Our customers in packaging and printing drive their main shafts by toothed belt from an inverter. We need our own air-cooled asynchronous servo motor for this, delivered with its belt pulley.

1. Output is 10.5 kW: 100 N·m continuously from crawl to 1,000 rpm, 230 N·m peak for starting and braking up to that speed, and light running up to 6,000 rpm.
2. The inverter gives 400 V three-phase, 30 A continuous and 60 A peak. It must read absolute position within one turn, and winding temperature.
3. The belt has round teeth at 8 mm pitch and is 50 mm wide. The ratio needs 44 teeth, with the belt's middle 73.5 mm in front of the flange face. Belt pull is 4 kN, in any direction. Bearings must last 20,000 h at 1,000 rpm.
4. Mounting is by flange IEC FF300 (spigot 250 j6, M16 × 50 socket screws from the motor side) or by feet: shaft height 132 mm, M10 bolts 216 × 234 mm apart, the first pair 78 mm behind the flange face.
5. The shaft end is 42 k6 × 110 mm with a 12 × 8 key and M16 centre thread, for customers who change the drive.
6. Existing cables end in an M48 × 1.5 power plug, which must leave to the rear, and an M23 signal plug.
7. Room, without cables: 640 mm behind the flange face, 400 mm wide, 375 mm above the floor. Mass is at most 125 kg.
8. The hall is at 40 °C, with dust and water jets: IP65.
9. We expect 2,000 a year at a works cost near 1,800 dollars.
10. We machine, grind, cut and bend sheet, weld, wind, paint and assemble. Outside suppliers forge, cast, stamp, extrude and mould in metal, plastic and rubber; the die casters run general-purpose aluminium only.

**Design reasoning**

## What the belt and the drive ask

The pitch diameter is 44 × 8/π = 112 mm. Rated torque therefore pulls 100/0.056 = 1.8 kN, and pretension brings the steady load to the 4 kN asked for. It acts 73.5 mm in front of the flange face. At 230 N·m the torque alone pulls 4.1 kN, so short peaks go beyond the stated load. The buyer must still be asked for the peak pull with pretension; shaft, bearings and feet must then be worked out for it.

Full torque at crawl means full copper loss with the shaft hardly turning. This decides the cooling.

## 100 N·m under a 132 mm shaft height

The shaft height caps the core. A 220 mm core with housing ring and ribs reaches 128 mm from the axis. With a rotor of 151 mm and a 220 mm stack, the shear in the air gap is 100/(2π × 0.0755² × 0.22) = 13 kPa, which suits blown air.

The stator has 36 slots, six poles and 18 coils of 17 turns, so 102 turns a phase. At 231 V and 53 Hz the flux is 231/(4.44 × 53 × 102 × 0.966) = 10 mWb. Half of it crosses the 14 × 220 mm yoke at about 1.6 T. Fewer turns would push the yoke further toward saturation, unless the inverter lowers the voltage at this point. Each turn is three 1.18 mm wires, so 23 A gives 7 A/mm².

## Choices weighed

| Question | Chosen | Rejected, and why |
|---|---|---|
| Air | Separate blower in line with the shaft | A fan on the shaft gives no air at crawl. A blower on top, at least 120 mm high, would reach 382 mm; the limit is 375. |
| Blower motor | External rotor, inside the impeller hub | A small motor behind the fan adds about 150 mm to 570; the limit is 640. |
| Front bearing | Roller bearing, with a ball bearing to locate | A 6211 alone, rated about 45 kN, lasts (45/5.4)³ × 10⁶/60,000 = 9,600 h. |
| Housing | Extruded aluminium | About 12 kg with feet. In iron it would be 32 kg, and the motor 129 kg. |
| Rotor cage | Die-cast in the stack | Copper bars and brazed rings conduct better, but 44 bars to fit and join work against the cost aim. |

## Getting the heat out

Air enters the rear grille, passes the encoder cover and the rear shield's corner passages, runs between ribs and sheet ducts, and leaves behind the flange. Estimated loss at the rated point is 1.7 kW. In 350 m³/h this warms the air by 1,700/(0.097 × 1.13 × 1,005) = 15 K.

The housing is bored 220.0 for a core of 220.3. At 150 °C it grows 0.67 mm and drops over the core. At a 70 K rise, aluminium outgrows steel by 0.18 mm, so 0.12 mm of grip remains.

General-purpose A380 conducts less than half as well as pure aluminium. The bars are therefore deep, at 105 mm² each, and the end rings are 30 × 7 mm. The teeth between bars stay parallel, 5 mm wide.

## Holding the belt pull

The NU211's middle is at 26.5 mm behind the flange face, the rear 6209's at 347.5. The front load is 4 × 421/321 = 5.25 kN, or 5.4 kN with rotor weight. At a rating of about 80 kN the fatigue life is (80/5.4)^(10/3) × 10⁶/60,000, over 100,000 h. The 6211 beside it has 0.2 mm of room all round, so it locates the shaft and leaves the pull to the rollers. The 6209 floats against a wave spring.

The shaft is weakest at the 42 mm shoulder: 4,000 × 73.5/7,270 = 40 MPa in bending, 49 MPa combined with peak torque. The corner is drawn sharp; a notch factor of 3 turns the bending into 120 MPa, against about 200 that C45 stands in rotation. Belt pull bows the rotor by about 0.02 mm in a 0.5 mm gap.

The cast-iron flange shield passes the load to the machine, or through the housing to the feet. Four M8 tie screws run from the rear shield into it. Heating by 70 K stretches them 0.27 mm over 344 mm, adding 160 MPa, or 8 kN each. Under the 14.5 mm heads this puts 80 MPa more on the rear shield's aluminium, so the preload, not set yet, must be worked out for that seat as well as for class 10.9.

The feet are separate rails. In one section with the housing, their corners would swing at 185 mm radius in the lathe; the housing alone needs 148, over its outer ribs.

## Torque from cage to belt

The core is shrunk on by 0.08 mm on 62 mm. That gives 71 MPa of pressure and 0.1 × 71 × π × 62 × 220 × 31 = 9 kN·m of grip. The pulley sits on a slit taper bushing, which comes off without a press. If the key alone took 230 N·m, its 23 mm of straight flank in the bushing would see 10,950/(23 × 3) = 159 MPa, about half of C45's yield.

## Materials and processes at 2,000 a year

| Pieces | Material | Process, and what it asks |
|---|---|---|
| Housing; foot rails | 6063-T6; 6061-T6 | Extruded: constant sections, then machined |
| Flange shield | Cast iron | Sand-cast, 2.5 mm stock on machined faces |
| Rear shield | A356 | Sand-cast over a core, with chills |
| Stator and rotor sheets | M400-50A, 0.5 mm | Stamped in progressive dies |
| Slot liners; wedges | PET; PPS-GF40 | Drawn profiles, cut |
| Cage | A380 | Die-cast through the skewed stack |
| Shaft, balancing rings, bearing cover, inner cap, spacer, pulley, bushing | C45 | Turned |
| Pulley rims | S235 | Turned |
| Tie screws | 23MnB4 | Headed, threaded, tempered |
| Ducts, top plate | DC01, 2 mm | Laser-cut; upper duct bent |
| Power box and lid, hood, grille, encoder cover | A380 | Die-cast: draft, with the screw holes drilled afterwards |
| Encoder spring | 301 | Laser-cut |
| Fan box lid, rating plate, tag | 5052-H32 | Laser-cut |
| Gaskets | NBR; foam | Die-cut |

## Bought parts and cables

Bearings, encoder, blower, connectors, seals and standard screws are bought. The encoder sits on a 1:10 cone in the shaft's end. Phase leads and sensor wires rise from the rear coil ends through one 18 mm hole into the power box, whose nose points to the rear. Earth has its own screw in the housing. The encoder lead passes through the rear shield to the M23 socket. The blower has its own socket.

## Assembly and service

The wound, varnished core goes into the hot housing. The roller bearing's outer ring is pressed into the flange shield while this stands on an anvil; the shield then slides over the rotor without loading the ball bearing. Rotor and flange enter from the front, the rear shield from behind. Encoder, upper duct, power box, lower ducts, blower and pulley follow.

Four screws free grille and blower together, and the encoder cover can be reached through the hood. Three screws on each side free the lower duct to reach the foot bolts.

## Check against the brief

| Target | Verdict |
|---|---|
| 100 N·m continuous at 40 °C | To be tested. Estimated winding rise is 88 K at 350 m³/h, so 128 °C, which leaves the PET slot liners almost no reserve. |
| 230 N·m peak | Missed above about 850 rpm by estimate; pull-out at 1,000 rpm is about 190 N·m. The coils need 14 turns of thicker wire, which raise the limit to 850 × 17/14 = 1,032 rpm; 15 would stop at 963. So thin a margin on an estimate must be proved on a sample motor before release. |
| 6,000 rpm, light load | To be tested: balance, grease, and a belt at 35 m/s. |
| 30 A and 60 A | To be tested; estimates are 23 A and 49 A with 17 turns, but 28 A and 59.5 A with the 14 needed, which leaves the inverter no reserve at the peak. |
| Position, temperature | Met: single-turn absolute encoder, sensor in the winding. |
| 4 kN belt pull | Met by calculation for the steady load. With peak torque added, the foot rails reach about 200 MPa of 240. Every start repeats this, so the rails must be of S355 steel, which gives 355/200 = 1.8 against yield for 3 kg more. Fatigue at their screw holes must be worked out before release. |
| 20,000 h | Fatigue life met; grease life to be tested. |
| Flange, feet, shaft end, belt, plugs | Met: spigot 250 mm, bolt circle 300 mm; shaft height 132 mm on the feet, bolts 216 × 234, first pair at 195 − 117 = 78; shaft end 42 × 110; belt middle at 106 − 65/2 = 73.5; plugs M48 × 1.5 to the rear and M23. An M16 × 50 screw needs 66 mm behind its seat and has 69.5. |
| Room | Met: 570 mm of 640 behind the face, 358 of 400 wide over the lifting eyes, 336 of 375 high. |
| 125 kg | Met: 109 kg, or 112 with steel rails. |
| IP65 | Missed at the shaft, which has only a 0.3 mm gap. At 6,000 rpm its surface runs at 17 m/s, too fast for a common rubber lip. The bearing cover needs a PTFE lip seal on a hardened shaft seat, tested for wear at 6,000 rpm. The sealed housing is to be tested. |
| 1,800 dollars | Not costed; suppliers' prices and our own hours at 2,000 a year must be added up before release. The cast cage, extruded housing and plain turned parts serve it. |

Weak spots:
- The blower's flow against the ducts' resistance is unknown. At 250 m³/h the estimated rise is 103 K, so 143 °C, too hot for the PET liners over long times.
- PET liners stand about 130 °C for long, so they limit the winding before the class F wire does. They must be of aramid-faced polyester laminate, good for 155 °C, at a higher price.
- The rear shield is thick between its air passages. The first casting must be sectioned or X-rayed.

Open points, none of them yet in the model that follows:
- Foot rails and shaft seal hold up its release.
- So do coil turns and slot liners, since neither can be changed once the stator is varnished.

design.py (build123d, millimetres) builds the pieces and their assembly, and ends with product, the parts list, where each made piece names the folder of its shop programs. Its other words: bodies: what moves as one, the first standing still; joins: how the copies of a body hold; joints: a tree, each at 0 in the pose drawn; cables: drawn only; order: each copy with the way it comes from, and how far; show: about six seconds of the product at work; in_place: wound, tied or threaded where it sits; yearly: how many are made in a year; spec: the ratings, loads, sizes and flows of such a product; drives: what moves each axis; tools: tool points with their payload. Part 1 of 3:

FILE: design.py
"""Air-cooled asynchronous servo motor, frame 130, with axial blower and toothed belt pulley.

Pieces are built along their own z. In the motor's frame z runs from the flange face to the rear,
y is up and x is the side with the blower plug. A station (S_...) is a distance behind the flange face.
"""

import functools
import math

from build123d import *


# ---- Frame size ----
SHAFT_HEIGHT = 132
HALF = 130  # half the width over flange, ducts and rear shield
CORNER = 88  # where the 45 degree corners of duct, rear shield and hood begin
DIAGONALS = (45, 135, 225, 315)
PITCH = {3: 0.5, 4: 0.7, 5: 0.8, 6: 1, 8: 1.25, 12: 1.75, 16: 2}
CLEAR = {3: 3.4, 4: 4.5, 5: 5.5, 6: 6.6, 8: 9}
TAP_DRILL = {3: 2.5, 4: 3.3, 5: 4.2, 6: 5, 8: 6.8, 12: 10.2, 16: 14}
FINE = 1.5  # pitch of the plug, socket and coupling threads
STOCK = 2.5  # machining stock on sand castings

# ---- Stations ----
S_SHAFT_END = -110  # IEC 60072 shaft end 42 k6 x 110
S_PULLEY = -106
S_COVER = 7
S_COVER_SEAT = 12
S_ROLLER = 16
S_HOUSING = 38
S_FOOT = 62
S_STACK = 78
S_DUCT = 94
S_TOP_PLATE = 180
S_BOX = 288
S_LEADS = 308
S_REAR = 328
S_SOCKET = 380
S_HOOD = 398
S_GRILLE = 528

# ---- Flange shield, IEC 60072 FF300 ----
FLANGE_T, FLANGE_CORNER = 16, 107
FLANGE_CIRCLE, FLANGE_HOLE = 300, 18
HEAD_ROOM, SPOT_DEPTH, HEAD_WAY = 26, 1.5, 46  # DIN 974-1 seat for an ISO 4762 M16 head, and its way in along the housing
PILOT_D, PILOT_H, PILOT_INSIDE = 250, 5, 234
DISH_R = 88  # the flat floor of the dished face
NECK_R, LUG_R, LUG_W = 122, 138, 28
HUB_R, HUB_END = 67, 59
TIE_R, TIE_LENGTH, TIE_THREAD, TIE_ROLLED = 131, 360, 18, 28
COVER_R, COVER_SCREW_R, COVER_SCREWS, COVER_SINK = 69, 59.5, (90, 210, 330), 11.2
COVER_GROOVE_R = 66  # O-ring under the cover

# ---- Spigots of both shields, with their O-rings
BORE = 220
SPIGOT_D, SPIGOT_L, SPIGOT_INSIDE = BORE + 0.09, 10, 104  # just tight in the bore once the core has stretched it, to centre the rotor
SEAL_CORD, SEAL_DEPTH, SEAL_W, SEAL_AT = 2.5, 2, 3.15, 5
GROOVE_W = 3.4  # of a groove in a face

# ---- Bearings: bore, outside, width
FRONT_BEARING = (55, 100, 21)  # NU211 and 6211
REAR_BEARING = (45, 85, 19)  # 6209
S_BALL = S_ROLLER + FRONT_BEARING[2]
S_SHOULDER = S_BALL + FRONT_BEARING[2]
BALL_ROOM_R = FRONT_BEARING[1] / 2 + 0.2  # the ball bearing stands clear of the bore and only locates; the rollers take the belt pull
S_REAR_BEARING = 338
SPACER_T, CLIP_T, CLIP_GROOVE, CLIP_SLOT = 2, 2, 52, 2.15  # DIN 471 55 x 2
WAVE_H, WAVE_T = 3, 0.8
CAP_T, CAP_R = 8, 66
S_CAP = HUB_END + 0.4  # the cap stands off the hub, so that its screws clamp the outer rings

# ---- Housing ----
HOUSING_L = S_REAR - S_HOUSING
RING_R, RIB_TIP, RIB_W, RIB_BEVEL = 118, 128, 4, 8
SCREW_RIB, SCREW_RIB_W = 45, 13  # the double rib that takes the duct screws
LAND_W, BAND_W = 46, 24  # flat land on top; finely ribbed band on the other sides
TOP_RIBS, SIDE_RIBS, BOTTOM_RIBS = (30, 62, 74), (19.5, 29, 62, 74), (19.5, 30)
RELIEF_W, RELIEF_L, RELIEF_AT = 20, 14, 68  # the corner ribs stop short of the rear shield's passages
BLOCK_R = 139
S_EYE, EYE_TURN = (S_DUCT + S_REAR) / 2, 12
DUCT_SCREWS = (S_EYE - 92, S_EYE, S_EYE + 92)
PLATE_SCREWS = (194, 238)
BOX_SCREWS = (S_BOX - 30, S_BOX + 30)
S_PLUG, PLUG_THREAD, PLUG_CLEAR = 124, 16, 23
EARTH, EARTH_SEAT = (-12, 266), 13  # across and station, and the seat of its O-ring
LEAD_HOLE, LEAD_SEAT = 18, 29

# ---- Foot rails ----
# They are screwed on, because a housing with feet is beyond the lathe's swing
FOOT_T, FOOT_INNER, FOOT_LAND, FOOT_LAND_W = 11, 33.5, 63, 16
FOOT_HEEL, FOOT_HEEL_W = 41, 5  # the rib that the rail's inner edge bears on when the belt lifts the motor
FOOT_L = S_REAR - S_FOOT
FOOT_HOLE, FOOT_SPAN, FOOT_PITCH = 12, 216, 234
FOOT_SCREWS, FOOT_SINK = (-100, 0, 100), 18.4

# ---- Ducts ----
SHEET, DUCT_BEND_R, DUCT_EDGE, NOTCH = 2, 10, 31, 75
DUCT_L = S_REAR - S_DUCT
LOWER_DUCT_H = SHAFT_HEIGHT - FOOT_T - DUCT_EDGE
SINK_D, SINK_HOLE, SUNK_MOUTH = 10, 7.2, 6.4  # for DIN 7991 M5 heads, in the sheet and in the rib below
SEAM, DUCT_HOLE = 0.4, 6.4  # the side holes take up the scatter of four bends
LABEL, S_LABEL, LABEL_DOWN = (76, 38, 0.5), 285, 100
TAG, S_TAG, TAG_UP, TAG_PIN = (17, 33, 0.8), 375, 5, 10

# ---- Stator and rotor, 6 poles
STACK, LAMINATION = 220, 0.5
SHEETS = round(STACK / LAMINATION)
STATOR_D, STATOR_BORE, AIR_GAP = BORE + 0.3, 152, 0.5  # a shrink fit that stays tight in the hot aluminium housing
SLOTS, COIL_SPAN = 36, 5
SLOT = [(75, 1.5), (77, 1.5), (78.5, 3.4), (94.5, 4.8), (96, 3.3)]  # radius, half width
LINER_T, LINER_FOLD, LINER_PLAY, LINER_OUT, WEDGE_TOP = 0.6, 2.1, 0.05, 3, 79.8
COIL_D, COIL_OUT = 10.5, 5
ROTOR_D, ROTOR_BORE = STATOR_BORE - 2 * AIR_GAP, 62
BARS, SKEW = 44, 360 / SLOTS
BAR = [(45.5, 0.5), (46, 0.8), (74, 2.8), (74.7, 1.8)]  # closed slots between parallel teeth: radius, half width
END_RING_R, END_RING_INSIDE, END_RING_T = 75, 45, 7
BALANCE_R, BALANCE_T, BALANCE_HOLE_R = END_RING_INSIDE - 1, 10, 37.5

# ---- Shaft ----
END_D, END_THREAD, END_THREAD_L = 42, 16, 36  # centre hole DIN 332 DS M16
KEY, S_KEY, KEYWAY_DEPTH, KEYWAY_OVER = (12, 8, 80), -62, 5, 3.3  # DIN 6885 A
KEYWAY_W = KEY[0] + 0.04  # in the bushing
SHOULDER_D, CORE_SEAT_D, WAIST_D, TAIL_D = 68, ROTOR_BORE + 0.08, 54, 30
S_TAIL_END = 368
CONE_D, CONE_L, CONE_TAPER, CONE_THREAD_L = 9.25, 12, 0.1, 28  # encoder seat
SHAFT_TURN = 3

# ---- Pulley 44-8M-50 on an SDS taper bushing ----
TEETH, PULLEY_D, PULLEY_W = 44, 110.7, 65
GROOVE_D, GROOVE_DEPTH, TIP_R = 5.7, 3.5, 0.8  # for the round teeth of an HTD 8M belt
RIM_D, RIM_SEAT, RIM_SEAT_L, RIM_T, RIM_FLARE = 121, 102, 2.5, 1.5, 1
STAKE = 0.7  # the seat's edge is rolled this far over the rim
RECESS_D, RECESS_DEPTH, WEB_T = 92, 15, 22
BUSH_D, BUSH_T, BUSH_L, BARREL_D, TAPER, SLIT = 81, 11, 33, 55.6, 1 / 16, 1
BOLT_R, BOLTS, JACKS = 34, (60, 180, 300), (0, 120, 240)

REAR_L = S_HOOD - S_REAR
CUP_DEPTH, END_WALL, OUTER_WALL = 26, 36, 123
TIE_SEAT, TIE_SEAT_D = 34, 15.5
REAR_FLOOR = S_REAR_BEARING + REAR_BEARING[2] + WAVE_H - S_REAR
REAR_HUB_R, REAR_HUB_FACE, TAIL_HOLE = 53, 8, 32
ENCODER_SEAT, ENCODER_WELL, ENCODER_WELL_R = 44, 39.5, 30
CHAMBER_R, CHAMBER_OUT, CHAMBER_SCREW_R = 73, 84, 89
GROOVE_R = 77.5
SOCKET_X, SOCKET_THREAD, SOCKET_SEAT, SOCKET_SEAT_D, PASSAGE_D = 60, 16, 127, 30, 10
HOOD_SCREW_R = 146

# ---- Encoder
ENCODER_D, ENCODER_L, SPRING_T, WASHER_T = 56, 30, 0.4, 0.5
SPRING_INNER_SCREW, SPRING_OUTER_SCREW = 21, 38
S_SPRING = S_REAR + ENCODER_SEAT + WASHER_T  # washers on both sides leave the spring free to bend
S_ENCODER = S_SPRING + SPRING_T + WASHER_T
S_ENCODER_SCREW = 388

# ---- Hood, grille and blower ----
HOOD_L, HOOD_FLANGE_T = S_GRILLE - S_HOOD, 6
HOOD_OUT, HOOD_IN = (128.4, 127), (126, 124)  # radius at the front and at the rear
HOOD_BULGE = 8.5  # toward its flange the hood swells into the corners
GUSSETS, GUSSET_L, GUSSET_R = (34.5, 55.5), 68, 149
S_GRILLE_SCREW, GRILLE_SCREWS = 523, (60, 120, 240, 300)
GRILLE_L, GRILLE_RIM, GRILLE_INSIDE, GRILLE_HUB_R, GRILLE_HUB_T = 39, 9, 120, 46, 5
GRILLE_RINGS, GRILLE_RING_H = [111.5 - 8.2 * k for k in range(8)], 7
FAN_BOX_X, FAN_BOX_HALF, FAN_BOX_L = (96, 133), 26, 37.5
FAN_LID_T, FOAM_GAP, FAN_LID_SCREWS = 1.5, 1, [(112, 12), (112, -12)]
FAN_LID_Z = FAN_BOX_L + FOAM_GAP  # the lid is screwed down on two posts
FAN_PLUG_AT, FAN_PLUG_SCREW, FAN_CABLE_X = 19, 15, 110
BLOWER_D, BLOWER_SCREW_R, BLOWER_SINK, BLADES, BLADE_R = 92, 29, 9, 7, 121
S_BLOWER = S_GRILLE + GRILLE_L - GRILLE_HUB_T

# ---- Power box; x across, y to the rear, z up ----
GASKET_T, GASKET_GAP, BOX_PAD_D = 1.5, 1.2, 9  # the box stands on four pads, which limit the squeeze
BOX_BASE, BOX_BASE_T, BOX_FRONT, BOX_BACK, BOX_H = 53, 6, -36, 40, 73
BOX_HALF, BOX_CHEEK, BOX_WALL = 35, 27, 6.5
SPLIT_ANGLE, SPLIT_MID = 40, (-1.5, 44)  # the lid lies on this slope
LID_SCREW, LID_RIM_T, LID_HUMP = 31, 5, 30
NOSE_Z, NOSE_D, NOSE_SHOULDER, NOSE_END, NOSE_THREAD, NOSE_STOCK = 45, 50, 54, 69, 48, 0.6
INSERT_D, INSERT_L = 38, 24
RETAINER_AT, RETAINER_T, RETAINER_GROOVE, RETAINER_SLOT = 5, 1.5, 40, 1.6  # DIN 472 38 x 1.5, this far inside the nose
CONTACTS = [(8, 8), (-8, 8), (8, -8), (-8, -8)]  # U, V, W, earth


def outline(points, plane=Plane.XY):
    """A face through the points; a third number rounds that corner."""
    with BuildSketch(plane) as flat:
        Polygon(*[p[:2] for p in points], align=None)
        for x, y, *radius in points:
            if radius:
                fillet(flat.vertices().sort_by_distance((x, y, 0))[0], radius[0])
    return flat.sketch


def half_section(points):
    """The section (radius, z) of a round piece."""
    return outline(points, Plane.XZ)


def polar(radius, angle):
    return radius * math.cos(math.radians(angle)), radius * math.sin(math.radians(angle))


def mirrored(points):
    """An outline from its half at positive y."""
    return [(x, -y, *r) for x, y, *r in points] + list(points[::-1])


def octagon(half, corner, radius):
    quarter = [(half, corner), (corner, half), (-corner, half), (-half, corner)]
    return [(x, y, radius) for x, y in quarter + [(-x, -y) for x, y in quarter]]


def draft(height, angle=1):
    return height * math.tan(math.radians(angle))


def drilled_depth(d, depth):
    return depth + 3 * PITCH[d]


@functools.cache
def tapped(d, depth):
    """A blind tapped hole down from z = 0, with its core hole and the drill's point."""
    core, end = TAP_DRILL[d] / 2, drilled_depth(d, depth)
    with BuildPart(mode=Mode.PRIVATE) as hole:
        revolve(half_section([(0, 0), (d / 2, 0), (d / 2, -depth), (core, -depth), (core, -end), (0, -end - draft(core, 20))]), Axis.Z)
    return hole.part


def radial(angle, out, across, z):
    """A place on a face that looks outward at this angle, with its z pointing out."""
    return Rot(0, 0, angle) * Location(Plane(origin=(out, across, z), x_dir=(0, 1, 0), z_dir=(1, 0, 0)))


# =====================================================================================
# Drive end
# =====================================================================================
def spigot_profile(face, way):
    """From the face that meets the housing along the spigot, over its O-ring groove, to its end."""
    r = SPIGOT_D / 2
    near, far = SEAL_AT - SEAL_W / 2, SEAL_AT + SEAL_W / 2
    steps = [(r, 0), (r, near), (BORE / 2 - SEAL_DEPTH, near), (BORE / 2 - SEAL_DEPTH, far), (r, far), (r, SPIGOT_L - 1), (r - 1, SPIGOT_L)]
    return [(x, face + way * z) for x, z in steps]


FLANGE_SWING = 172
MOUNTING_HOLES, SPOT_REACH = [polar(FLANGE_CIRCLE / 2, a) for a in DIAGONALS], S_HOUSING - FLANGE_T + SPOT_DEPTH
FLANGE_FRONT = [(FLANGE_SWING, 0), (PILOT_D / 2, 0), (PILOT_D / 2, 1 - PILOT_H), (PILOT_D / 2 - 1, -PILOT_H), (PILOT_INSIDE / 2, -PILOT_H)]
FLANGE_DISH = [(PILOT_INSIDE / 2, -PILOT_H), (PILOT_INSIDE / 2 - 2, 3), (DISH_R, S_COVER_SEAT), (FRONT_BEARING[1] / 2 + 0.5, S_COVER_SEAT), (FRONT_BEARING[1] / 2, S_COVER_SEAT + 0.5)]
FLANGE_BORE = [(BALL_ROOM_R + 0.4, HUB_END), (BALL_ROOM_R, HUB_END - 0.4), (BALL_ROOM_R, S_BALL), (FRONT_BEARING[1] / 2, S_BALL - 0.8), (FRONT_BEARING[1] / 2, S_COVER_SEAT + 0.5)]


@functools.cache
def flange_casting():
    """As cast, with stock; it parts at the back of the square plate."""
    bore, ring_top, hub_top = FRONT_BEARING[1] / 2 - STOCK, S_HOUSING + STOCK, HUB_END + STOCK
    spigot_top, floor = S_HOUSING + SPIGOT_L + STOCK, S_COVER_SEAT - STOCK
    with BuildPart(mode=Mode.PRIVATE) as casting:
        extrude(outline(octagon(HALF, FLANGE_CORNER, 7), Plane.XY.offset(FLANGE_T)), -FLANGE_T - STOCK, taper=1.2)
        with BuildSketch(Plane.XY.offset(FLANGE_T)):
            with PolarLocations(LUG_R - 15, 4, 45):
                RectangleRounded(30, LUG_W, 7)
        extrude(amount=ring_top - FLANGE_T, taper=1.2)
        Cylinder(NECK_R - 4, 100, mode=Mode.SUBTRACT)
        revolve(half_section([
            (bore, FLANGE_T), (bore + 0.2, floor), (DISH_R - 1, floor, 5), (PILOT_INSIDE / 2 - 4.5, 1, 3), (PILOT_INSIDE / 2 - STOCK, -PILOT_H - STOCK),
            (PILOT_D / 2 + 2, -PILOT_H - STOCK), (PILOT_D / 2 + 3, -STOCK), (PILOT_D / 2 + 3, FLANGE_T), (NECK_R, FLANGE_T, 5), (NECK_R - 2, ring_top),
            (BORE / 2 + STOCK + 0.5, ring_top, 3), (BORE / 2 + STOCK, spigot_top), (SPIGOT_INSIDE + 0.5, spigot_top), (SPIGOT_INSIDE - 0.5, 23, 6),
            (HUB_R + 1, 30, 8), (HUB_R, hub_top), (bore + 1.3, hub_top)]), Axis.Z)
    return casting.part


def make_flange_shield():
    with BuildPart() as shield:
        add(flange_casting())
        revolve(half_section([*FLANGE_FRONT, *FLANGE_DISH[1:], *FLANGE_BORE[-2::-1], (HUB_R + 5, HUB_END), (HUB_R + 5, 70), (0, 70), (0, -20), (FLANGE_SWING, -20)]), Axis.Z, mode=Mode.SUBTRACT)
        revolve(half_section([(FLANGE_SWING, S_HOUSING), *spigot_profile(S_HOUSING, 1), (95, S_HOUSING + SPIGOT_L), (95, 70), (FLANGE_SWING, 70)]), Axis.Z, mode=Mode.SUBTRACT)
        with BuildSketch(Plane.XY.offset(S_COVER_SEAT)):
            Circle(COVER_GROOVE_R + GROOVE_W / 2)
            Circle(COVER_GROOVE_R - GROOVE_W / 2, mode=Mode.SUBTRACT)
        extrude(amount=SEAL_DEPTH, mode=Mode.SUBTRACT)
        with Locations(MOUNTING_HOLES):
            Hole(FLANGE_HOLE / 2)
        with Locations([(x, y, S_HOUSING) for x, y in MOUNTING_HOLES]):
            Hole(HEAD_ROOM / 2, SPOT_REACH)
        with PolarLocations(TIE_R, 4, 45):
            Hole(4)
            with Locations((0, 0, S_HOUSING)):
                Hole(CLEAR[8] / 2, S_HOUSING - TIE_THREAD)
        with Locations([polar(COVER_SCREW_R, a) for a in COVER_SCREWS]):
            Hole(CLEAR[5] / 2)
    return shield.part


COVER_T, COVER_L, COVER_GAP_R, SEAT_R = S_COVER_SEAT - S_COVER, S_ROLLER - S_COVER, FRONT_BEARING[0] / 2 + 0.3, FRONT_BEARING[1] / 2 - 0.03
COVER_OUTSIDE = [(SEAT_R - 0.5, COVER_L), (SEAT_R, COVER_L - 0.5), (SEAT_R, COVER_T), (COVER_R, COVER_T), (COVER_R, 2), (COVER_R - 2, 0)]
COVER_INSIDE = [(45, COVER_L), (45, COVER_T - 1), (COVER_GAP_R, COVER_T - 1), (COVER_GAP_R, 0)]  # grease room and gap seal


def make_bearing_cover():
    with BuildPart() as cover:
        revolve(half_section(COVER_OUTSIDE + COVER_INSIDE[::-1]), Axis.Z)
        with Locations([Pos(*polar(COVER_SCREW_R, a)) * Rot(180, 0, 0) for a in COVER_SCREWS]):
            CounterSinkHole(CLEAR[5] / 2, COVER_SINK / 2, counter_sink_angle=90)
    return cover.part


CAP_LIP, CAP_PILOT_R = S_CAP - S_SHOULDER, BALL_ROOM_R - 0.03
CAP_OUTSIDE = [(CAP_PILOT_R - 0.3, -CAP_LIP), (CAP_PILOT_R, 0.3 - CAP_LIP), (CAP_PILOT_R, 0), (CAP_R, 0), (CAP_R, CAP_T - 1), (CAP_R - 1, CAP_T)]
CAP_INSIDE = [(45, -CAP_LIP), (45, 3), (SHOULDER_D / 2 + 0.4, 3), (SHOULDER_D / 2 + 0.4, CAP_T)]


def make_inner_cap():
    with BuildPart() as cap:
        revolve(half_section(CAP_OUTSIDE + CAP_INSIDE[::-1]), Axis.Z)
        with Locations([polar(COVER_SCREW_R, a) for a in COVER_SCREWS]):
            Hole(2.5)
    return cap.part


TIE_D, TIE_HEAD, TIE_KEY, TIE_PILOT = 8, (14.5, 8), (6, 4.5), (5.9, 5)


def make_tie_screw():
    """A socket screw of class 10.9, longer than any that is sold; its wide head spares the aluminium."""
    r, (head_d, head_h) = TIE_D / 2, TIE_HEAD
    pilot, floor = TIE_PILOT[0] / 2, head_h - TIE_PILOT[1]
    with BuildPart() as screw:
        revolve(half_section([(0, -TIE_LENGTH), (r, -TIE_LENGTH), (r, 0), (head_d / 2, 0), (head_d / 2, head_h), (pilot, head_h), (pilot, floor), (0, floor - draft(pilot, 31))]), Axis.Z)
        with BuildSketch(Plane.XY.offset(head_h)):
            RegularPolygon(TIE_KEY[0] / 2, 6, major_radius=False)
        extrude(amount=-TIE_KEY[1], mode=Mode.SUBTRACT)
    return screw.part


SPACER_R = (FRONT_BEARING[0] / 2 + 0.05, 33)


def make_spacer():
    with BuildPart() as spacer:
        with BuildSketch():
            Circle(SPACER_R[1])
            Circle(SPACER_R[0], mode=Mode.SUBTRACT)
        extrude(amount=SPACER_T)
    return spacer.part


# =====================================================================================
# Housing, feet and ducts
# =====================================================================================
FOOT_TOP = SHAFT_HEIGHT - FOOT_T
S_FOOT_MID = S_FOOT + FOOT_L / 2
TOP_SUNK = [(x, s) for x in (-SCREW_RIB, SCREW_RIB) for s in (DUCT_SCREWS[0], *PLATE_SCREWS)]
TOP_BOX = [(x, s) for x in (-SCREW_RIB, SCREW_RIB) for s in BOX_SCREWS]
SIDE_HOLES = [(y, s) for y in (-SCREW_RIB, SCREW_RIB) for s in DUCT_SCREWS]
FOOT_HOLES = [(x, S_FOOT_MID + s) for x in (-FOOT_LAND, FOOT_LAND) for s in FOOT_SCREWS]
DUCT_TAP, EARTH_TAP, FOOT_TAP = 13, 13, 17
# Each relief by its side of the housing, and the middle of its round end: out, across.
RELIEFS = [(angle, math.sqrt((RING_R + 1 + RELIEF_W / 2) ** 2 - at ** 2), side * at) for angle, at in ((0, RELIEF_AT), (90, RELIEF_AT), (180, RELIEF_AT), (270, FOOT_LAND)) for side in (-1, 1)]
BORE_LEAD = (0.8, 2.2)  # lead-in for core and O-rings: radial, axial


@functools.cache
def housing_section(bore):
    """The extruded section: a ring with straight ribs to four sides and a tie screw block in each corner."""
    both = lambda places, width, tip=RIB_TIP: [(side * at, width, tip) for at in places for side in (-1, 1)]
    screw_ribs, band = both([SCREW_RIB], SCREW_RIB_W), [(0, BAND_W, RIB_TIP)]
    screw_grooves, band_grooves = [(-SCREW_RIB, 3), (SCREW_RIB, 3)], [(at, 2.4) for at in (-6.4, 0, 6.4)]
    flank = (band + screw_ribs + both(SIDE_RIBS, RIB_W), screw_grooves + band_grooves)
    sides = {0: flank, 90: ([(0, LAND_W, RIB_TIP)] + screw_ribs + both(TOP_RIBS, RIB_W), screw_grooves), 180: flank,
             270: (band + both(BOTTOM_RIBS, RIB_W) + both([FOOT_HEEL], FOOT_HEEL_W, FOOT_TOP) + both([FOOT_LAND], FOOT_LAND_W, FOOT_TOP), band_grooves)}
    root = 80
    with BuildSketch(mode=Mode.PRIVATE) as section:
        Circle(RING_R)
        for angle, (ribs, grooves) in sides.items():
            for at, width, tip in ribs:
                with Locations(Rot(0, 0, angle) * Pos((root + tip) / 2, at)):
                    RectangleRounded(tip - root, width, 1.2)
            for at, width in grooves:
                with Locations(Rot(0, 0, angle) * Pos(RIB_TIP, at)):
                    RectangleRounded(4, width, 1, mode=Mode.SUBTRACT)
        with PolarLocations(BLOCK_R - 15, 4, 45):
            RectangleRounded(30, LUG_W, 6)
        with PolarLocations(TIE_R, 4, 45):
            Circle(CLEAR[8] / 2 + 0.25, mode=Mode.SUBTRACT)
        roots = [v for v in section.vertices() if min(abs(v.X), abs(v.Y)) > 1 and max(abs(v.X), abs(v.Y)) < RING_R and math.hypot(v.X, v.Y) < RING_R + 5]
        fillet(roots, 1.2)
        Circle(bore / 2, mode=Mode.SUBTRACT)
    return section.sketch


def make_housing():
    r, (lead_r, lead_z) = BORE / 2, BORE_LEAD
    on = lambda angle, across, s, out=RIB_TIP: radial(angle, out, across, s - S_HOUSING)
    with BuildPart() as housing:
        extrude(housing_section(BORE), HOUSING_L)
        revolve(half_section([(r - 1, 0), (r + lead_r, 0), (r, lead_z), (r - 1, lead_z)]), Axis.Z, mode=Mode.SUBTRACT)
        revolve(half_section([(r - 1, HOUSING_L), (r + lead_r, HOUSING_L), (r, HOUSING_L - lead_z), (r - 1, HOUSING_L - lead_z)]), Axis.Z, mode=Mode.SUBTRACT)
        bevel = extrude(half_section([(RIB_TIP - RIB_BEVEL, 0), (RIB_TIP + 1, 0), (RIB_TIP + 1, RIB_BEVEL + 1)]), 85, both=True, mode=Mode.PRIVATE)
        with PolarLocations(0, 4):
            add(bevel, mode=Mode.SUBTRACT)
        with BuildSketch(Plane.XY.offset(HOUSING_L)):
            with Locations([Rot(0, 0, angle) * Pos(out + RELIEF_W, across) for angle, out, across in RELIEFS]):
                SlotCenterToCenter(2 * RELIEF_W, RELIEF_W)
        extrude(amount=-RELIEF_L, mode=Mode.SUBTRACT)
        with BuildSketch():
            with Locations(MOUNTING_HOLES):
                Circle(HEAD_ROOM / 2)
        extrude(amount=HEAD_WAY, mode=Mode.SUBTRACT)
        with Locations([on(90, -x, s) for x, s in TOP_SUNK + TOP_BOX] + [on(a, y, s) for a in (0, 180) for y, s in SIDE_HOLES]):
            add(tapped(5, DUCT_TAP), mode=Mode.SUBTRACT)
        with Locations([on(90, -x, s) for x, s in TOP_SUNK]):
            CounterSinkHole(2.5, SUNK_MOUTH / 2, 2, counter_sink_angle=90)
        with Locations(on(90, -EARTH[0], EARTH[1])):
            add(tapped(5, EARTH_TAP), mode=Mode.SUBTRACT)
            Hole(EARTH_SEAT / 2, SEAL_DEPTH)
        with Locations([on(270, x, s, FOOT_TOP) for x, s in FOOT_HOLES]):
            add(tapped(8, FOOT_TAP), mode=Mode.SUBTRACT)
        with Locations(on(0, 0, S_EYE), on(180, 0, S_EYE)):
            Hole(6, 25)
        with Locations(on(90, 0, S_PLUG)):
            Hole(PLUG_THREAD / 2, 25)
        with Locations(on(90, 0, S_LEADS)):
            CounterBoreHole(LEAD_HOLE / 2, LEAD_SEAT / 2, SEAL_DEPTH, 25)
    return housing.part


FOOT_LIP = FOOT_HEEL - FOOT_HEEL_W / 2 - 0.4  # the lip guides the rail along the heel rib
FOOT_SECTION = [(FOOT_INNER, 0, 1), (HALF + 0.5, 0, 1), (HALF + 0.5, FOOT_T, 0.5), (FOOT_LIP, FOOT_T), (FOOT_LIP, FOOT_T + 3, 1), (FOOT_INNER, FOOT_T + 3, 1)]


def make_foot_rail():
    """Its sole is y = 0."""
    with BuildPart() as rail:
        extrude(outline(FOOT_SECTION), FOOT_L / 2, both=True)
        with Locations([radial(270, 0, FOOT_LAND, z) for z in FOOT_SCREWS]):
            CounterSinkHole(CLEAR[8] / 2, FOOT_SINK / 2, 20, counter_sink_angle=90)
        with Locations([radial(270, 0, FOOT_SPAN / 2, z) for z in (-FOOT_PITCH / 2, FOOT_PITCH / 2)]):
            Hole(FOOT_HOLE / 2, 20)
    return rail.part


def make_upper_duct():
    inner, inner_corner = HALF - SHEET, CORNER - draft(SHEET, 22.5)
    arch = lambda half, corner, r: [(half, DUCT_EDGE), (half, corner, r), (corner, half, r), (-corner, half, r), (-half, corner, r), (-half, DUCT_EDGE)]
    with BuildPart() as duct:
        extrude(outline(arch(HALF, CORNER, DUCT_BEND_R + SHEET) + arch(inner, inner_corner, DUCT_BEND_R)[::-1]), DUCT_L)
        with Locations((0, HALF, S_TOP_PLATE - S_DUCT)):
            Box(2 * NOTCH, 10, DUCT_L, align=(Align.CENTER, Align.CENTER, Align.MIN), mode=Mode.SUBTRACT)
        with Locations([radial(90, HALF, x, DUCT_SCREWS[0] - S_DUCT) for x in (-SCREW_RIB, SCREW_RIB)]):
            CounterSinkHole(SINK_HOLE / 2, SINK_D / 2, 5, counter_sink_angle=90)
        with Locations(radial(90, HALF, 0, S_PLUG - S_DUCT)):
            Hole(PLUG_CLEAR / 2, 5)
        with Locations([radial(a, HALF, y, s - S_DUCT) for a, y in ((0, SCREW_RIB), (180, -SCREW_RIB)) for s in DUCT_SCREWS]):
            Hole(DUCT_HOLE / 2, 5)
    return duct.part


LOWER_DUCT_HOLES = [(s - S_EYE, LOWER_DUCT_H - SCREW_RIB + DUCT_EDGE) for s in DUCT_SCREWS]


def make_lower_duct():
    """It stands on the foot rail, and comes off to reach the foot bolts."""
    with BuildPart() as duct:
        with BuildSketch():
            RectangleRounded(DUCT_L, LOWER_DUCT_H, 1, align=(Align.CENTER, Align.MIN))
            with Locations(LOWER_DUCT_HOLES):
                Circle(CLEAR[5] / 2, mode=Mode.SUBTRACT)
        extrude(amount=SHEET)
    return duct.part


# Top plate and power box share one frame: x as in the product, y to the rear from the middle of the box.
PLATE_EDGE = (NOTCH - SEAM, S_TOP_PLATE + SEAM - S_BOX, S_REAR - S_BOX)
PLATE_SUNK = [(x, s - S_BOX) for x in (-SCREW_RIB, SCREW_RIB) for s in PLATE_SCREWS]
BOX_HOLES = [(x, s - S_BOX) for x, s in TOP_BOX]
PLATE_HOLES = [(x, y, CLEAR[5]) for x, y in BOX_HOLES] + [(-EARTH[0], EARTH[1] - S_BOX, CLEAR[5]), (0, S_LEADS - S_BOX, LEAD_HOLE + 1.2)]


def top_plate_blank():
    half, front, back = PLATE_EDGE
    with BuildSketch(mode=Mode.PRIVATE) as blank:
        add(outline([(-half, front, 1), (half, front, 1), (half, back, 1), (-half, back, 1)]))
        for x, y, d in PLATE_HOLES:
            with Locations((x, y)):
                Circle(d / 2, mode=Mode.SUBTRACT)
    return blank.sketch


def make_top_plate():
    with BuildPart() as plate:
        extrude(top_plate_blank(), SHEET)
        with Locations([(x, y, SHEET) for x, y in PLATE_SUNK]):
            CounterSinkHole(SINK_HOLE / 2, SINK_D / 2, counter_sink_angle=90)
    return plate.part


def make_rating_plate():
    with BuildPart() as plate:
        with BuildSketch():
            RectangleRounded(*LABEL[:2], 1.5)
        extrude(amount=LABEL[2])
    return plate.part


def make_tag():
    with BuildPart() as tag:
        with BuildSketch():
            RectangleRounded(*TAG[:2], 2.5)
            with Locations((0, TAG_PIN)):
                Circle(1.6, mode=Mode.SUBTRACT)
        extrude(amount=TAG[2])
    return tag.part


# =====================================================================================
# Stator and rotor
# =====================================================================================
def make_stator_lamination():
    with BuildPart() as lamination:
        with BuildSketch():
            Circle(STATOR_D / 2)
            Circle(STATOR_BORE / 2, mode=Mode.SUBTRACT)
            with PolarLocations(0, SLOTS):
                Polygon(*mirrored(SLOT), align=None, mode=Mode.SUBTRACT)
        extrude(amount=LAMINATION)
    return lamination.part


SLOT_FLOOR, SLOT_LEAN = SLOT[-1][0], math.degrees(math.atan2(SLOT[3][1] - SLOT[2][1], SLOT[3][0] - SLOT[2][0]))


def slot_wall(inset):
    """The slot's flank from the wedge to its floor, moved in by inset; its corner is that of the liner."""
    width = lambda r: SLOT[2][1] + draft(r - SLOT[2][0], SLOT_LEAN) - inset
    return [(WEDGE_TOP, width(WEDGE_TOP)), (SLOT_FLOOR - inset, width(SLOT_FLOOR - inset), LINER_FOLD + LINER_T + LINER_PLAY - inset)]


LINER_SECTION = mirrored(slot_wall(LINER_PLAY)) + mirrored(slot_wall(LINER_PLAY + LINER_T))[::-1]
WEDGE_SECTION = mirrored([(SLOT[1][0] + LINER_PLAY, SLOT[1][1]), (SLOT[2][0] + LINER_PLAY / 2, SLOT[2][1] - LINER_PLAY), (WEDGE_TOP - LINER_PLAY, slot_wall(LINER_PLAY)[0][1])])


def make_slot_liner():
    with BuildPart() as liner:
        extrude(outline(LINER_SECTION), STACK / 2 + LINER_OUT, both=True)
    return liner.part


def make_slot_wedge():
    with BuildPart() as wedge:
        extrude(outline(WEDGE_SECTION), STACK / 2 + LINER_OUT, both=True)
    return wedge.part


# The coil end leaves its slot outward, crosses its neighbours and comes back on the inside: radius, angle, height.
COIL_END = [(88, 0, 4), (88, 0, 8), (94.5, 1, 17), (94.5, 21, 36), (82.5, 29, 36), (82.5, 49, 17), (87, 50, 8), (87, 50, 4)]


def make_stator_coil():
    """One of 18 like coils of a six-pole chain winding, drawn as its bundle of wire; it fills three quarters of its slots."""
    span, bundle = COIL_SPAN * 360 / SLOTS, outline(mirrored(slot_wall(2 * LINER_PLAY + LINER_T)))
    with BuildPart() as coil:
        with BuildSketch():
            with Locations(Rot(0, 0, 0), Rot(0, 0, span)):
                add(bundle)
        extrude(amount=STACK / 2 + COIL_OUT, both=True)
        with BuildLine() as path:
            FilletPolyline([(*polar(r, a), STACK / 2 + z) for r, a, z in COIL_END], radius=7)
        with BuildSketch(Plane.XY.offset(STACK / 2 + COIL_END[0][2])):
            with Locations((COIL_END[0][0], 0)):
                Circle(COIL_D / 2)
        end = sweep(path=path.wire())
        mirror(end, Plane.XY)
    return coil.part


def make_rotor_lamination():
    with BuildPart() as lamination:
        with BuildSketch():
            Circle(ROTOR_D / 2)
            Circle(ROTOR_BORE / 2, mode=Mode.SUBTRACT)
            with PolarLocations(0, BARS):
                Polygon(*mirrored(BAR), align=None, mode=Mode.SUBTRACT)
        extrude(amount=LAMINATION)
    return lamination.part


@functools.cache
def cage_bar():
    """One bar, skewed by a stator slot's pitch."""
    return Solid.extrude_linear_with_rotation(outline(mirrored(BAR)).face(), (0, 0, 0), (0, 0, STACK), SKEW)


@functools.cache
def end_ring():
    with BuildPart(mode=Mode.PRIVATE) as ring:
        revolve(half_section([(END_RING_INSIDE, 0), (END_RING_R + 0.5, 0), (END_RING_R, END_RING_T, 1), (END_RING_INSIDE + 0.6, END_RING_T, 1)]), Axis.Z)
    return ring.part


def make_rotor_cage():
    """Bars and end rings, cast through the stack in one shot."""
    with BuildPart() as cage:
        with PolarLocations(0, BARS):
            add(cage_bar())
        with Locations(Rot(180, 0, 0), Pos(0, 0, STACK)):
            add(end_ring())
    return cage.part


BALANCE_OUTSIDE = [(BALANCE_R - 1, BALANCE_T), (BALANCE_R, BALANCE_T - 1), (BALANCE_R, 1), (BALANCE_R - 1, 0)]
BALANCE_INSIDE = [(ROTOR_BORE / 2 + 0.8, BALANCE_T), (ROTOR_BORE / 2, BALANCE_T - 0.8), (ROTOR_BORE / 2, 0.8), (ROTOR_BORE / 2 + 0.8, 0)]
BALANCE_HOLES = [polar(BALANCE_HOLE_R, 45 * k) for k in range(8)]  # for balancing screws


def make_balance_ring():
    with BuildPart() as ring:
        revolve(half_section(BALANCE_OUTSIDE + BALANCE_INSIDE[::-1]), Axis.Z)
        with Locations(BALANCE_HOLES):
            Hole(3)
    return ring.part


S_COLLAR, S_SEAT_END = S_STACK - BALANCE_T, S_STACK + STACK + BALANCE_T + 2
S_JOURNAL_END = S_REAR_BEARING + REAR_BEARING[2] + 1
S_CLIP = S_ROLLER - SPACER_T
FRONT_JOURNAL, REAR_JOURNAL = FRONT_BEARING[0] + 0.02, REAR_BEARING[0] + 0.02  # m5


def step_up(d, z, way, size=1):
    """A chamfered start of the diameter d at z, which runs on toward way."""
    return [(d / 2 - size, z), (d / 2, z + way * size)]


# Both halves run from their end to the collar.
SHAFT_FRONT = [*step_up(END_D, S_SHAFT_END, 1, 1.5), (END_D / 2, 0), *step_up(FRONT_JOURNAL, 0, 1), (FRONT_JOURNAL / 2, S_SHOULDER), *step_up(SHOULDER_D, S_SHOULDER, 1, 0.5), (SHOULDER_D / 2, S_COLLAR)]
SHAFT_REAR = [*step_up(TAIL_D, S_TAIL_END, -1), (TAIL_D / 2, S_JOURNAL_END), *step_up(REAR_JOURNAL, S_JOURNAL_END, -1), (REAR_JOURNAL / 2, S_REAR_BEARING),
              *step_up(WAIST_D, S_REAR_BEARING, -1, 0.5), (WAIST_D / 2, S_SEAT_END), *step_up(CORE_SEAT_D, S_SEAT_END, -1), (CORE_SEAT_D / 2, S_COLLAR)]
END_CENTRE = [(14, S_SHAFT_END), (12.5, S_SHAFT_END + 1), (END_THREAD / 2, S_SHAFT_END + 8.8)]
CONE_SEAT = [(CONE_D / 2, S_TAIL_END), (CONE_D / 2 - (CONE_L + 1) * CONE_TAPER / 2, S_TAIL_END - CONE_L - 1)]


def make_shaft():
    """Its z is the station."""
    with BuildPart() as shaft:
        revolve(half_section([(0, END_CENTRE[-1][1]), *END_CENTRE[::-1], *SHAFT_FRONT, *SHAFT_REAR[::-1], *CONE_SEAT, (0, CONE_SEAT[-1][1])]), Axis.Z)
        revolve(half_section([(CLIP_GROOVE / 2, S_CLIP - CLIP_SLOT), (30, S_CLIP - CLIP_SLOT), (30, S_CLIP), (CLIP_GROOVE / 2, S_CLIP)]), Axis.Z, mode=Mode.SUBTRACT)
        with Locations(Location((0, 0, S_SHAFT_END), (180, 0, 0))):
            add(tapped(END_THREAD, END_THREAD_L), mode=Mode.SUBTRACT)
        with Locations((0, 0, S_TAIL_END)):
            add(tapped(5, CONE_THREAD_L), mode=Mode.SUBTRACT)
        with BuildSketch(Plane.XZ.offset(END_D / 2)):
            with Locations((0, S_KEY)):
                SlotOverall(KEY[2], KEY[0], rotation=90)
        extrude(amount=-KEYWAY_DEPTH, mode=Mode.SUBTRACT)
    return shaft.part


# =====================================================================================
# Pulley
# =====================================================================================
def barrel_r(z):
    """The taper's radius at z behind the front of bushing and pulley."""
    return (BARREL_D - (z - BUSH_T) * TAPER) / 2


WEB_END = RECESS_DEPTH + WEB_T
PULLEY_OUTSIDE = [*step_up(RIM_SEAT + 0.08, 0, 1, 0.4), (RIM_SEAT / 2 + 0.04, RIM_SEAT_L), (PULLEY_D / 2, RIM_SEAT_L)]
PULLEY_FRONT = [(RECESS_D / 2 + 0.5, 0), (RECESS_D / 2, 0.5), (RECESS_D / 2, RECESS_DEPTH), (barrel_r(RECESS_DEPTH) + 0.5, RECESS_DEPTH), (barrel_r(RECESS_DEPTH + 0.5), RECESS_DEPTH + 0.5), (barrel_r(WEB_END), WEB_END)]
PULLEY_BACK = [(RECESS_D / 2 + 0.5, PULLEY_W), (RECESS_D / 2, PULLEY_W - 0.5), (RECESS_D / 2, WEB_END)]
PULLEY_STAKED = [(RIM_SEAT / 2 - 1.5, 0), (RIM_SEAT / 2 + STAKE, 0.5), (RIM_SEAT / 2 + STAKE, RIM_SEAT_L - RIM_T), (RIM_SEAT / 2 + 0.04, RIM_SEAT_L - RIM_T), *PULLEY_OUTSIDE[2:]]
GROOVES = [polar(PULLEY_D / 2 - GROOVE_DEPTH + GROOVE_D / 2, (k + 0.5) * 360 / TEETH) for k in range(TEETH)]


@functools.cache
def pulley_teeth():
    """The section through the teeth."""
    with BuildSketch(mode=Mode.PRIVATE) as teeth:
        Circle(PULLEY_D / 2)
        with Locations(GROOVES):
            Circle(GROOVE_D / 2, mode=Mode.SUBTRACT)
        fillet([v for v in teeth.vertices() if math.hypot(v.X, v.Y) > PULLEY_D / 2 - 0.001 and abs(v.Y) > 0.001], TIP_R)
    return teeth.sketch


def make_pulley(outside=PULLEY_STAKED):
    with BuildPart() as pulley:
        revolve(half_section(outside + [(r, PULLEY_W - z) for r, z in outside[::-1]] + PULLEY_BACK + PULLEY_FRONT[::-1]), Axis.Z)
        with BuildSketch(Plane.XY.offset(RIM_SEAT_L)):
            Circle(RIM_D / 2)
            add(pulley_teeth(), mode=Mode.SUBTRACT)
        extrude(amount=PULLEY_W - 2 * RIM_SEAT_L, mode=Mode.SUBTRACT)
        with Locations([polar(BOLT_R, a) for a in BOLTS]):
            Hole(3)
    return pulley.part


RIM_KNEE = PULLEY_D / 2 + 0.6
RIM_SECTION = [(RIM_SEAT / 2, 0), (RIM_KNEE, 0), (RIM_D / 2, RIM_FLARE), (RIM_D / 2, RIM_FLARE + RIM_T), (RIM_KNEE, RIM_T), (RIM_SEAT / 2, RIM_T)]


def make_pulley_rim():
    with BuildPart() as rim:
        revolve(half_section(RIM_SECTION), Axis.Z)
    return rim.part

BUSH_OUTSIDE = [(barrel_r(BUSH_L) - 0.8, BUSH_L), (barrel_r(BUSH_L - 0.8), BUSH_L - 0.8), (barrel_r(BUSH_T), BUSH_T), (BUSH_D / 2, BUSH_T), (BUSH_D / 2, 0.6), (BUSH_D / 2 - 0.6, 0)]
BUSH_INSIDE = [(END_D / 2 + 0.8, BUSH_L), (END_D / 2 - 0.02, BUSH_L - 0.8), (END_D / 2 - 0.02, 0)]  # as its bolts draw it shut


def make_bushing():
    with BuildPart() as bushing:
        revolve(half_section(BUSH_OUTSIDE + BUSH_INSIDE[::-1]), Axis.Z)
        with BuildSketch():
            Rectangle(KEYWAY_W, END_D / 2 + KEYWAY_OVER, align=(Align.CENTER, Align.MAX))
            Rectangle(SLIT, BUSH_D, align=(Align.CENTER, Align.MIN))
            with Locations([polar(BOLT_R, a) for a in BOLTS]):
                Circle(CLEAR[6] / 2)
            with Locations([polar(BOLT_R, a) for a in JACKS]):
                Circle(3)
        extrude(amount=BUSH_L, mode=Mode.SUBTRACT)
    return bushing.part


# =====================================================================================
# Rear shield and encoder
# =====================================================================================
REAR_SWING = 165
REAR_BORE = [(REAR_BEARING[1] / 2 + 0.82, REAR_HUB_FACE), (REAR_BEARING[1] / 2 + 0.02, REAR_HUB_FACE + 0.8), (REAR_BEARING[1] / 2 + 0.02, REAR_FLOOR), (TAIL_HOLE / 2, REAR_FLOOR), (TAIL_HOLE / 2, ENCODER_WELL)]
REAR_WELL = [(REAR_HUB_R + 3, ENCODER_SEAT), (ENCODER_WELL_R, ENCODER_SEAT), (ENCODER_WELL_R, ENCODER_WELL), (TAIL_HOLE / 2, ENCODER_WELL)]
CHAMBER_SCREWS = [polar(CHAMBER_SCREW_R, 90 * k) for k in range(4)]
HOOD_SCREWS = [polar(HOOD_SCREW_R, a) for a in DIAGONALS]
SPRING_SCREWS = [(0, -SPRING_OUTER_SCREW), (0, SPRING_OUTER_SCREW)]
SOCKET_Z, SOCKET_TAP, PASSAGE_END = S_SOCKET - S_REAR, 13, 26
HOOD_TAP, CHAMBER_TAP, SPRING_TAP, TAG_HOLE, TAG_DEPTH = 12, 10, 7, 2.9, 10
SPOKE_W = 24


def air_passages():
    """Two in each corner; the spoke for the encoder cable narrows one of them."""
    wall, spoke = OUTER_WALL - 0.9, SOCKET_X + SPOKE_W / 2 + 0.9
    with BuildSketch(Plane.XY.offset(-STOCK), mode=Mode.PRIVATE) as passages:
        add(outline(octagon(wall, CORNER - 3.6, 6)))
        Circle(RING_R, mode=Mode.SUBTRACT)
        with PolarLocations(0, 2, 0, 180):
            Rectangle(300, 76, mode=Mode.SUBTRACT)
        with PolarLocations(0, 2, 45, 180):
            Rectangle(400, 19, mode=Mode.SUBTRACT)
        Rectangle(spoke, 200, align=Align.MIN, mode=Mode.SUBTRACT)
        corners = [v for f in passages.faces() for v in f.vertices() if min(abs(v.X), abs(v.Y)) < 39 or abs(abs(v.X) - abs(v.Y)) < 14 or abs(v.X - spoke) < 0.01]
        fillet(corners, 2.5)
    return passages.sketch


def air_room():
    """Between the outer wall and the encoder chamber, less the bosses and the spoke."""
    with BuildSketch(Plane.XY.offset(END_WALL), mode=Mode.PRIVATE) as room:
        add(outline(octagon(OUTER_WALL, CORNER - 3.1, 7)))
        Circle(CHAMBER_OUT, mode=Mode.SUBTRACT)
        with PolarLocations(CHAMBER_SCREW_R - 4, 4):
            SlotOverall(22, 14, mode=Mode.SUBTRACT)
        with PolarLocations(HOOD_SCREW_R + 8, 4, 45):
            SlotOverall(29, 13, mode=Mode.SUBTRACT)
        with Locations((SOCKET_X, 85)):
            Rectangle(SPOKE_W, 100, mode=Mode.SUBTRACT)
    return room.sketch


CUP = [(SPIGOT_INSIDE + 0.5, -SPIGOT_L - STOCK), (SPIGOT_INSIDE - 0.5, CUP_DEPTH, 6), (REAR_HUB_R + 0.5, CUP_DEPTH, 6), (REAR_HUB_R, REAR_HUB_FACE - STOCK),
       (REAR_BEARING[1] / 2 - STOCK, REAR_HUB_FACE - STOCK), (REAR_BEARING[1] / 2 - STOCK - 0.6, REAR_FLOOR - STOCK, 3), (0, REAR_FLOOR - STOCK)]


@functools.cache
def rear_casting():
    """As cast, with stock; it parts at its front face, and a core forms the cup for the coil ends."""
    top, seat, nose = REAR_L + STOCK, ENCODER_SEAT + STOCK, -SPIGOT_L - STOCK
    with BuildPart(mode=Mode.PRIVATE) as casting:
        extrude(outline(octagon(HALF, CORNER, DUCT_BEND_R + SHEET), Plane.XY.offset(-STOCK)), top + STOCK, taper=1)
        revolve(half_section([(0, 0), (0, nose), (BORE / 2 + STOCK, nose), (BORE / 2 + STOCK + 0.5, -STOCK), (BORE / 2, 0)]), Axis.Z)
        revolve(half_section([(0, nose), *CUP]), Axis.Z, mode=Mode.SUBTRACT)
        revolve(half_section([(0, top), (0, ENCODER_WELL + STOCK), (ENCODER_WELL_R - 5, ENCODER_WELL + STOCK), (ENCODER_WELL_R - STOCK, seat), (REAR_HUB_R - 3, seat),
                              (REAR_HUB_R - 2, END_WALL, 4), (CHAMBER_R - 1, END_WALL, 4), (CHAMBER_R, top)]), Axis.Z, mode=Mode.SUBTRACT)
        extrude(air_room(), top - END_WALL + 1, taper=-1.1, mode=Mode.SUBTRACT)
        extrude(air_passages(), END_WALL + STOCK + 1, taper=-1.1, mode=Mode.SUBTRACT)
    return casting.part


def collar_side(z):
    """How far the drafted side of the rear shield stands from the axis."""
    return HALF - draft(z + STOCK)


def make_rear_shield():
    with BuildPart() as shield:
        add(rear_casting())
        revolve(half_section([(REAR_SWING, 0), *spigot_profile(0, -1), (95, -SPIGOT_L), (95, -20), (REAR_SWING, -20)]), Axis.Z, mode=Mode.SUBTRACT)
        revolve(half_section([(0, -20), (REAR_HUB_R + 3, -20), (REAR_HUB_R + 3, REAR_HUB_FACE), *REAR_BORE, *REAR_WELL[2::-1], (REAR_HUB_R + 3, REAR_L),
                              (REAR_SWING, REAR_L), (REAR_SWING, 80), (0, 80)]), Axis.Z, mode=Mode.SUBTRACT)
        with BuildSketch(Plane.XY.offset(REAR_L)):
            Circle(GROOVE_R + GROOVE_W / 2)
            Circle(GROOVE_R - GROOVE_W / 2, mode=Mode.SUBTRACT)
        extrude(amount=-SEAL_DEPTH, mode=Mode.SUBTRACT)
        with Locations([(*polar(TIE_R, a), END_WALL + 1) for a in DIAGONALS]):
            CounterBoreHole(CLEAR[8] / 2, TIE_SEAT_D / 2, END_WALL + 1 - TIE_SEAT)
        for places, z, d, depth in ((HOOD_SCREWS, REAR_L, 5, HOOD_TAP), (CHAMBER_SCREWS, REAR_L, 4, CHAMBER_TAP), (SPRING_SCREWS, ENCODER_SEAT, 3, SPRING_TAP)):
            with Locations([(x, y, z) for x, y in places]):
                add(tapped(d, depth), mode=Mode.SUBTRACT)
        with Locations(radial(90, HALF, -SOCKET_X, SOCKET_Z)):
            CounterBoreHole(SOCKET_THREAD / 2, SOCKET_SEAT_D / 2, HALF - SOCKET_SEAT, HALF - SOCKET_SEAT + SOCKET_TAP)
            Hole((SOCKET_THREAD - FINE) / 2, HALF - SOCKET_SEAT + SOCKET_TAP + 3 * FINE)
            Hole(PASSAGE_D / 2, HALF - PASSAGE_END)
        with Locations(radial(0, HALF, TAG_UP + TAG_PIN, S_TAG - S_REAR)):
            Hole(TAG_HOLE / 2, TAG_DEPTH)
    return shield.part


SPRING_RING, SPRING_EAR, SPRING_LEAF, SPRING_REACH = (27, 31.5), 3.5, 1, 17


def make_encoder_spring():
    """A torque arm: a ring between two crossed pairs of leaves, stiff against turning and soft along and across the shaft."""
    with BuildPart() as spring:
        with BuildSketch():
            Circle(SPRING_RING[1])
            Circle(SPRING_RING[0], mode=Mode.SUBTRACT)
            with PolarLocations(SPRING_INNER_SCREW, 2):
                Rectangle(SPRING_LEAF, SPRING_REACH + 3, align=(Align.CENTER, Align.MIN))
            with PolarLocations(SPRING_OUTER_SCREW, 2, 90):
                Rectangle(SPRING_LEAF, SPRING_REACH + 3, align=(Align.CENTER, Align.MIN))
                with Locations((SPRING_LEAF / 2, SPRING_REACH)):
                    Rectangle(17, 4, align=(Align.MAX, Align.MIN))
            with Locations([*SPRING_SCREWS, (-SPRING_INNER_SCREW, 0), (SPRING_INNER_SCREW, 0)]):
                Circle(SPRING_EAR)
                Circle(CLEAR[3] / 2, mode=Mode.SUBTRACT)
        extrude(amount=SPRING_T)
    return spring.part


ENCODER_COVER_T, ENCODER_COVER_R, ENCODER_COVER_H = 4, 82, 20
ENCODER_COVER_INSIDE = [(CHAMBER_R - 4.2, -3), (CHAMBER_R - 4.8, 5, 3), (44, ENCODER_COVER_H - 2.5, 5), (0, ENCODER_COVER_H - 2.5)]


@functools.cache
def encoder_cover_casting():
    with BuildPart(mode=Mode.PRIVATE) as cover:
        with BuildSketch():
            Circle(ENCODER_COVER_R)
            with PolarLocations(CHAMBER_SCREW_R - 6, 4):
                SlotOverall(24, 12)
        extrude(amount=ENCODER_COVER_T, taper=3)
        revolve(half_section([(0, -3), (CHAMBER_R - 1.6, -3), (CHAMBER_R - 1.3, 0), (CHAMBER_R - 1.8, 6.7, 4), (44.6, ENCODER_COVER_H, 7), (0, ENCODER_COVER_H)]), Axis.Z)
        revolve(half_section([(0, -3), *ENCODER_COVER_INSIDE]), Axis.Z, mode=Mode.SUBTRACT)
    return cover.part


def make_encoder_cover():
    with BuildPart() as cover:
        add(encoder_cover_casting())
        with Locations(CHAMBER_SCREWS):
            Hole(CLEAR[4] / 2)
    return cover.part


# =====================================================================================
# Hood and grille
# =====================================================================================
def hood_r(radii, z, angle):
    """Round at the rear, and fuller on the diagonals toward the flange."""
    return radii[0] + (radii[1] - radii[0]) * z / HOOD_L + HOOD_BULGE * (1 - z / HOOD_L) * math.sin(math.radians(2 * angle)) ** 2


@functools.cache
def hood_body(radii):
    ends = [Wire([Edge.make_spline([(*polar(hood_r(radii, z, a), a), z) for a in range(0, 360, 10)], periodic=True, parameters=list(range(37)))]) for z in (0, HOOD_L)]
    return Solid.make_loft(ends, ruled=True)


@functools.cache
def hood_outside():
    half = collar_side(REAR_L)
    with BuildPart(mode=Mode.PRIVATE) as hood:
        extrude(outline(octagon(half + 0.3, CORNER - draft(HALF - half, 22.5), 11)), HOOD_FLANGE_T, taper=2)
        add(hood_body(HOOD_OUT))
        root = outline([(HOOD_IN[0], -1.9), (GUSSET_R, -1.5), (GUSSET_R, 1.5), (HOOD_IN[0], 1.9)], Plane.XY.offset(HOOD_FLANGE_T))
        tip = outline([(HOOD_IN[0], -0.9), (HOOD_IN[0] + 1, -0.9), (HOOD_IN[0] + 1, 0.9), (HOOD_IN[0], 0.9)], Plane.XY.offset(HOOD_FLANGE_T + GUSSET_L))
        gusset = loft([root, tip], ruled=True, mode=Mode.PRIVATE)
        with Locations([Rot(0, 0, 90 * k + a) for k in range(4) for a in GUSSETS]):
            add(gusset)
    return hood.part


def make_hood():
    with BuildPart() as hood:
        add(hood_outside())
        add(hood_body(HOOD_IN), mode=Mode.SUBTRACT)
        with Locations([(x, y, HOOD_FLANGE_T) for x, y in HOOD_SCREWS]):
            Hole(CLEAR[5] / 2, HOOD_FLANGE_T)
        with Locations([radial(a, HALF, 0, S_GRILLE_SCREW - S_HOOD) for a in GRILLE_SCREWS]):
            Hole(CLEAR[4] / 2, 10)
    return hood.part


GRILLE_SPIGOT, GRILLE_SPIGOT_R = 10, HOOD_IN[1] - 0.3
GRILLE_FLOOR = GRILLE_L - GRILLE_HUB_T


def grille_cone(r):
    """The height of the cone on which the front edges of rings and spokes lie."""
    return 3 + (GRILLE_FLOOR - 3) * (GRILLE_INSIDE - r) / (GRILLE_INSIDE - GRILLE_HUB_R)


@functools.cache
def grille_front(lift=0):
    """All that lies in front of the grille's parting face, moved back by lift."""
    line = [(0, GRILLE_FLOOR), (GRILLE_HUB_R, GRILLE_FLOOR), (GRILLE_INSIDE, grille_cone(GRILLE_INSIDE)), (GRILLE_INSIDE + 0.1, 0), (250, 0)]
    with BuildPart(mode=Mode.PRIVATE) as front:
        revolve(half_section([(r, z + lift) for r, z in line] + [(250, -60), (0, -60)]), Axis.Z)
    return front.part


FAN_ROOM = (FAN_BOX_X[0] + 2.5, FAN_BOX_X[1] - 4, FAN_BOX_HALF - 5)
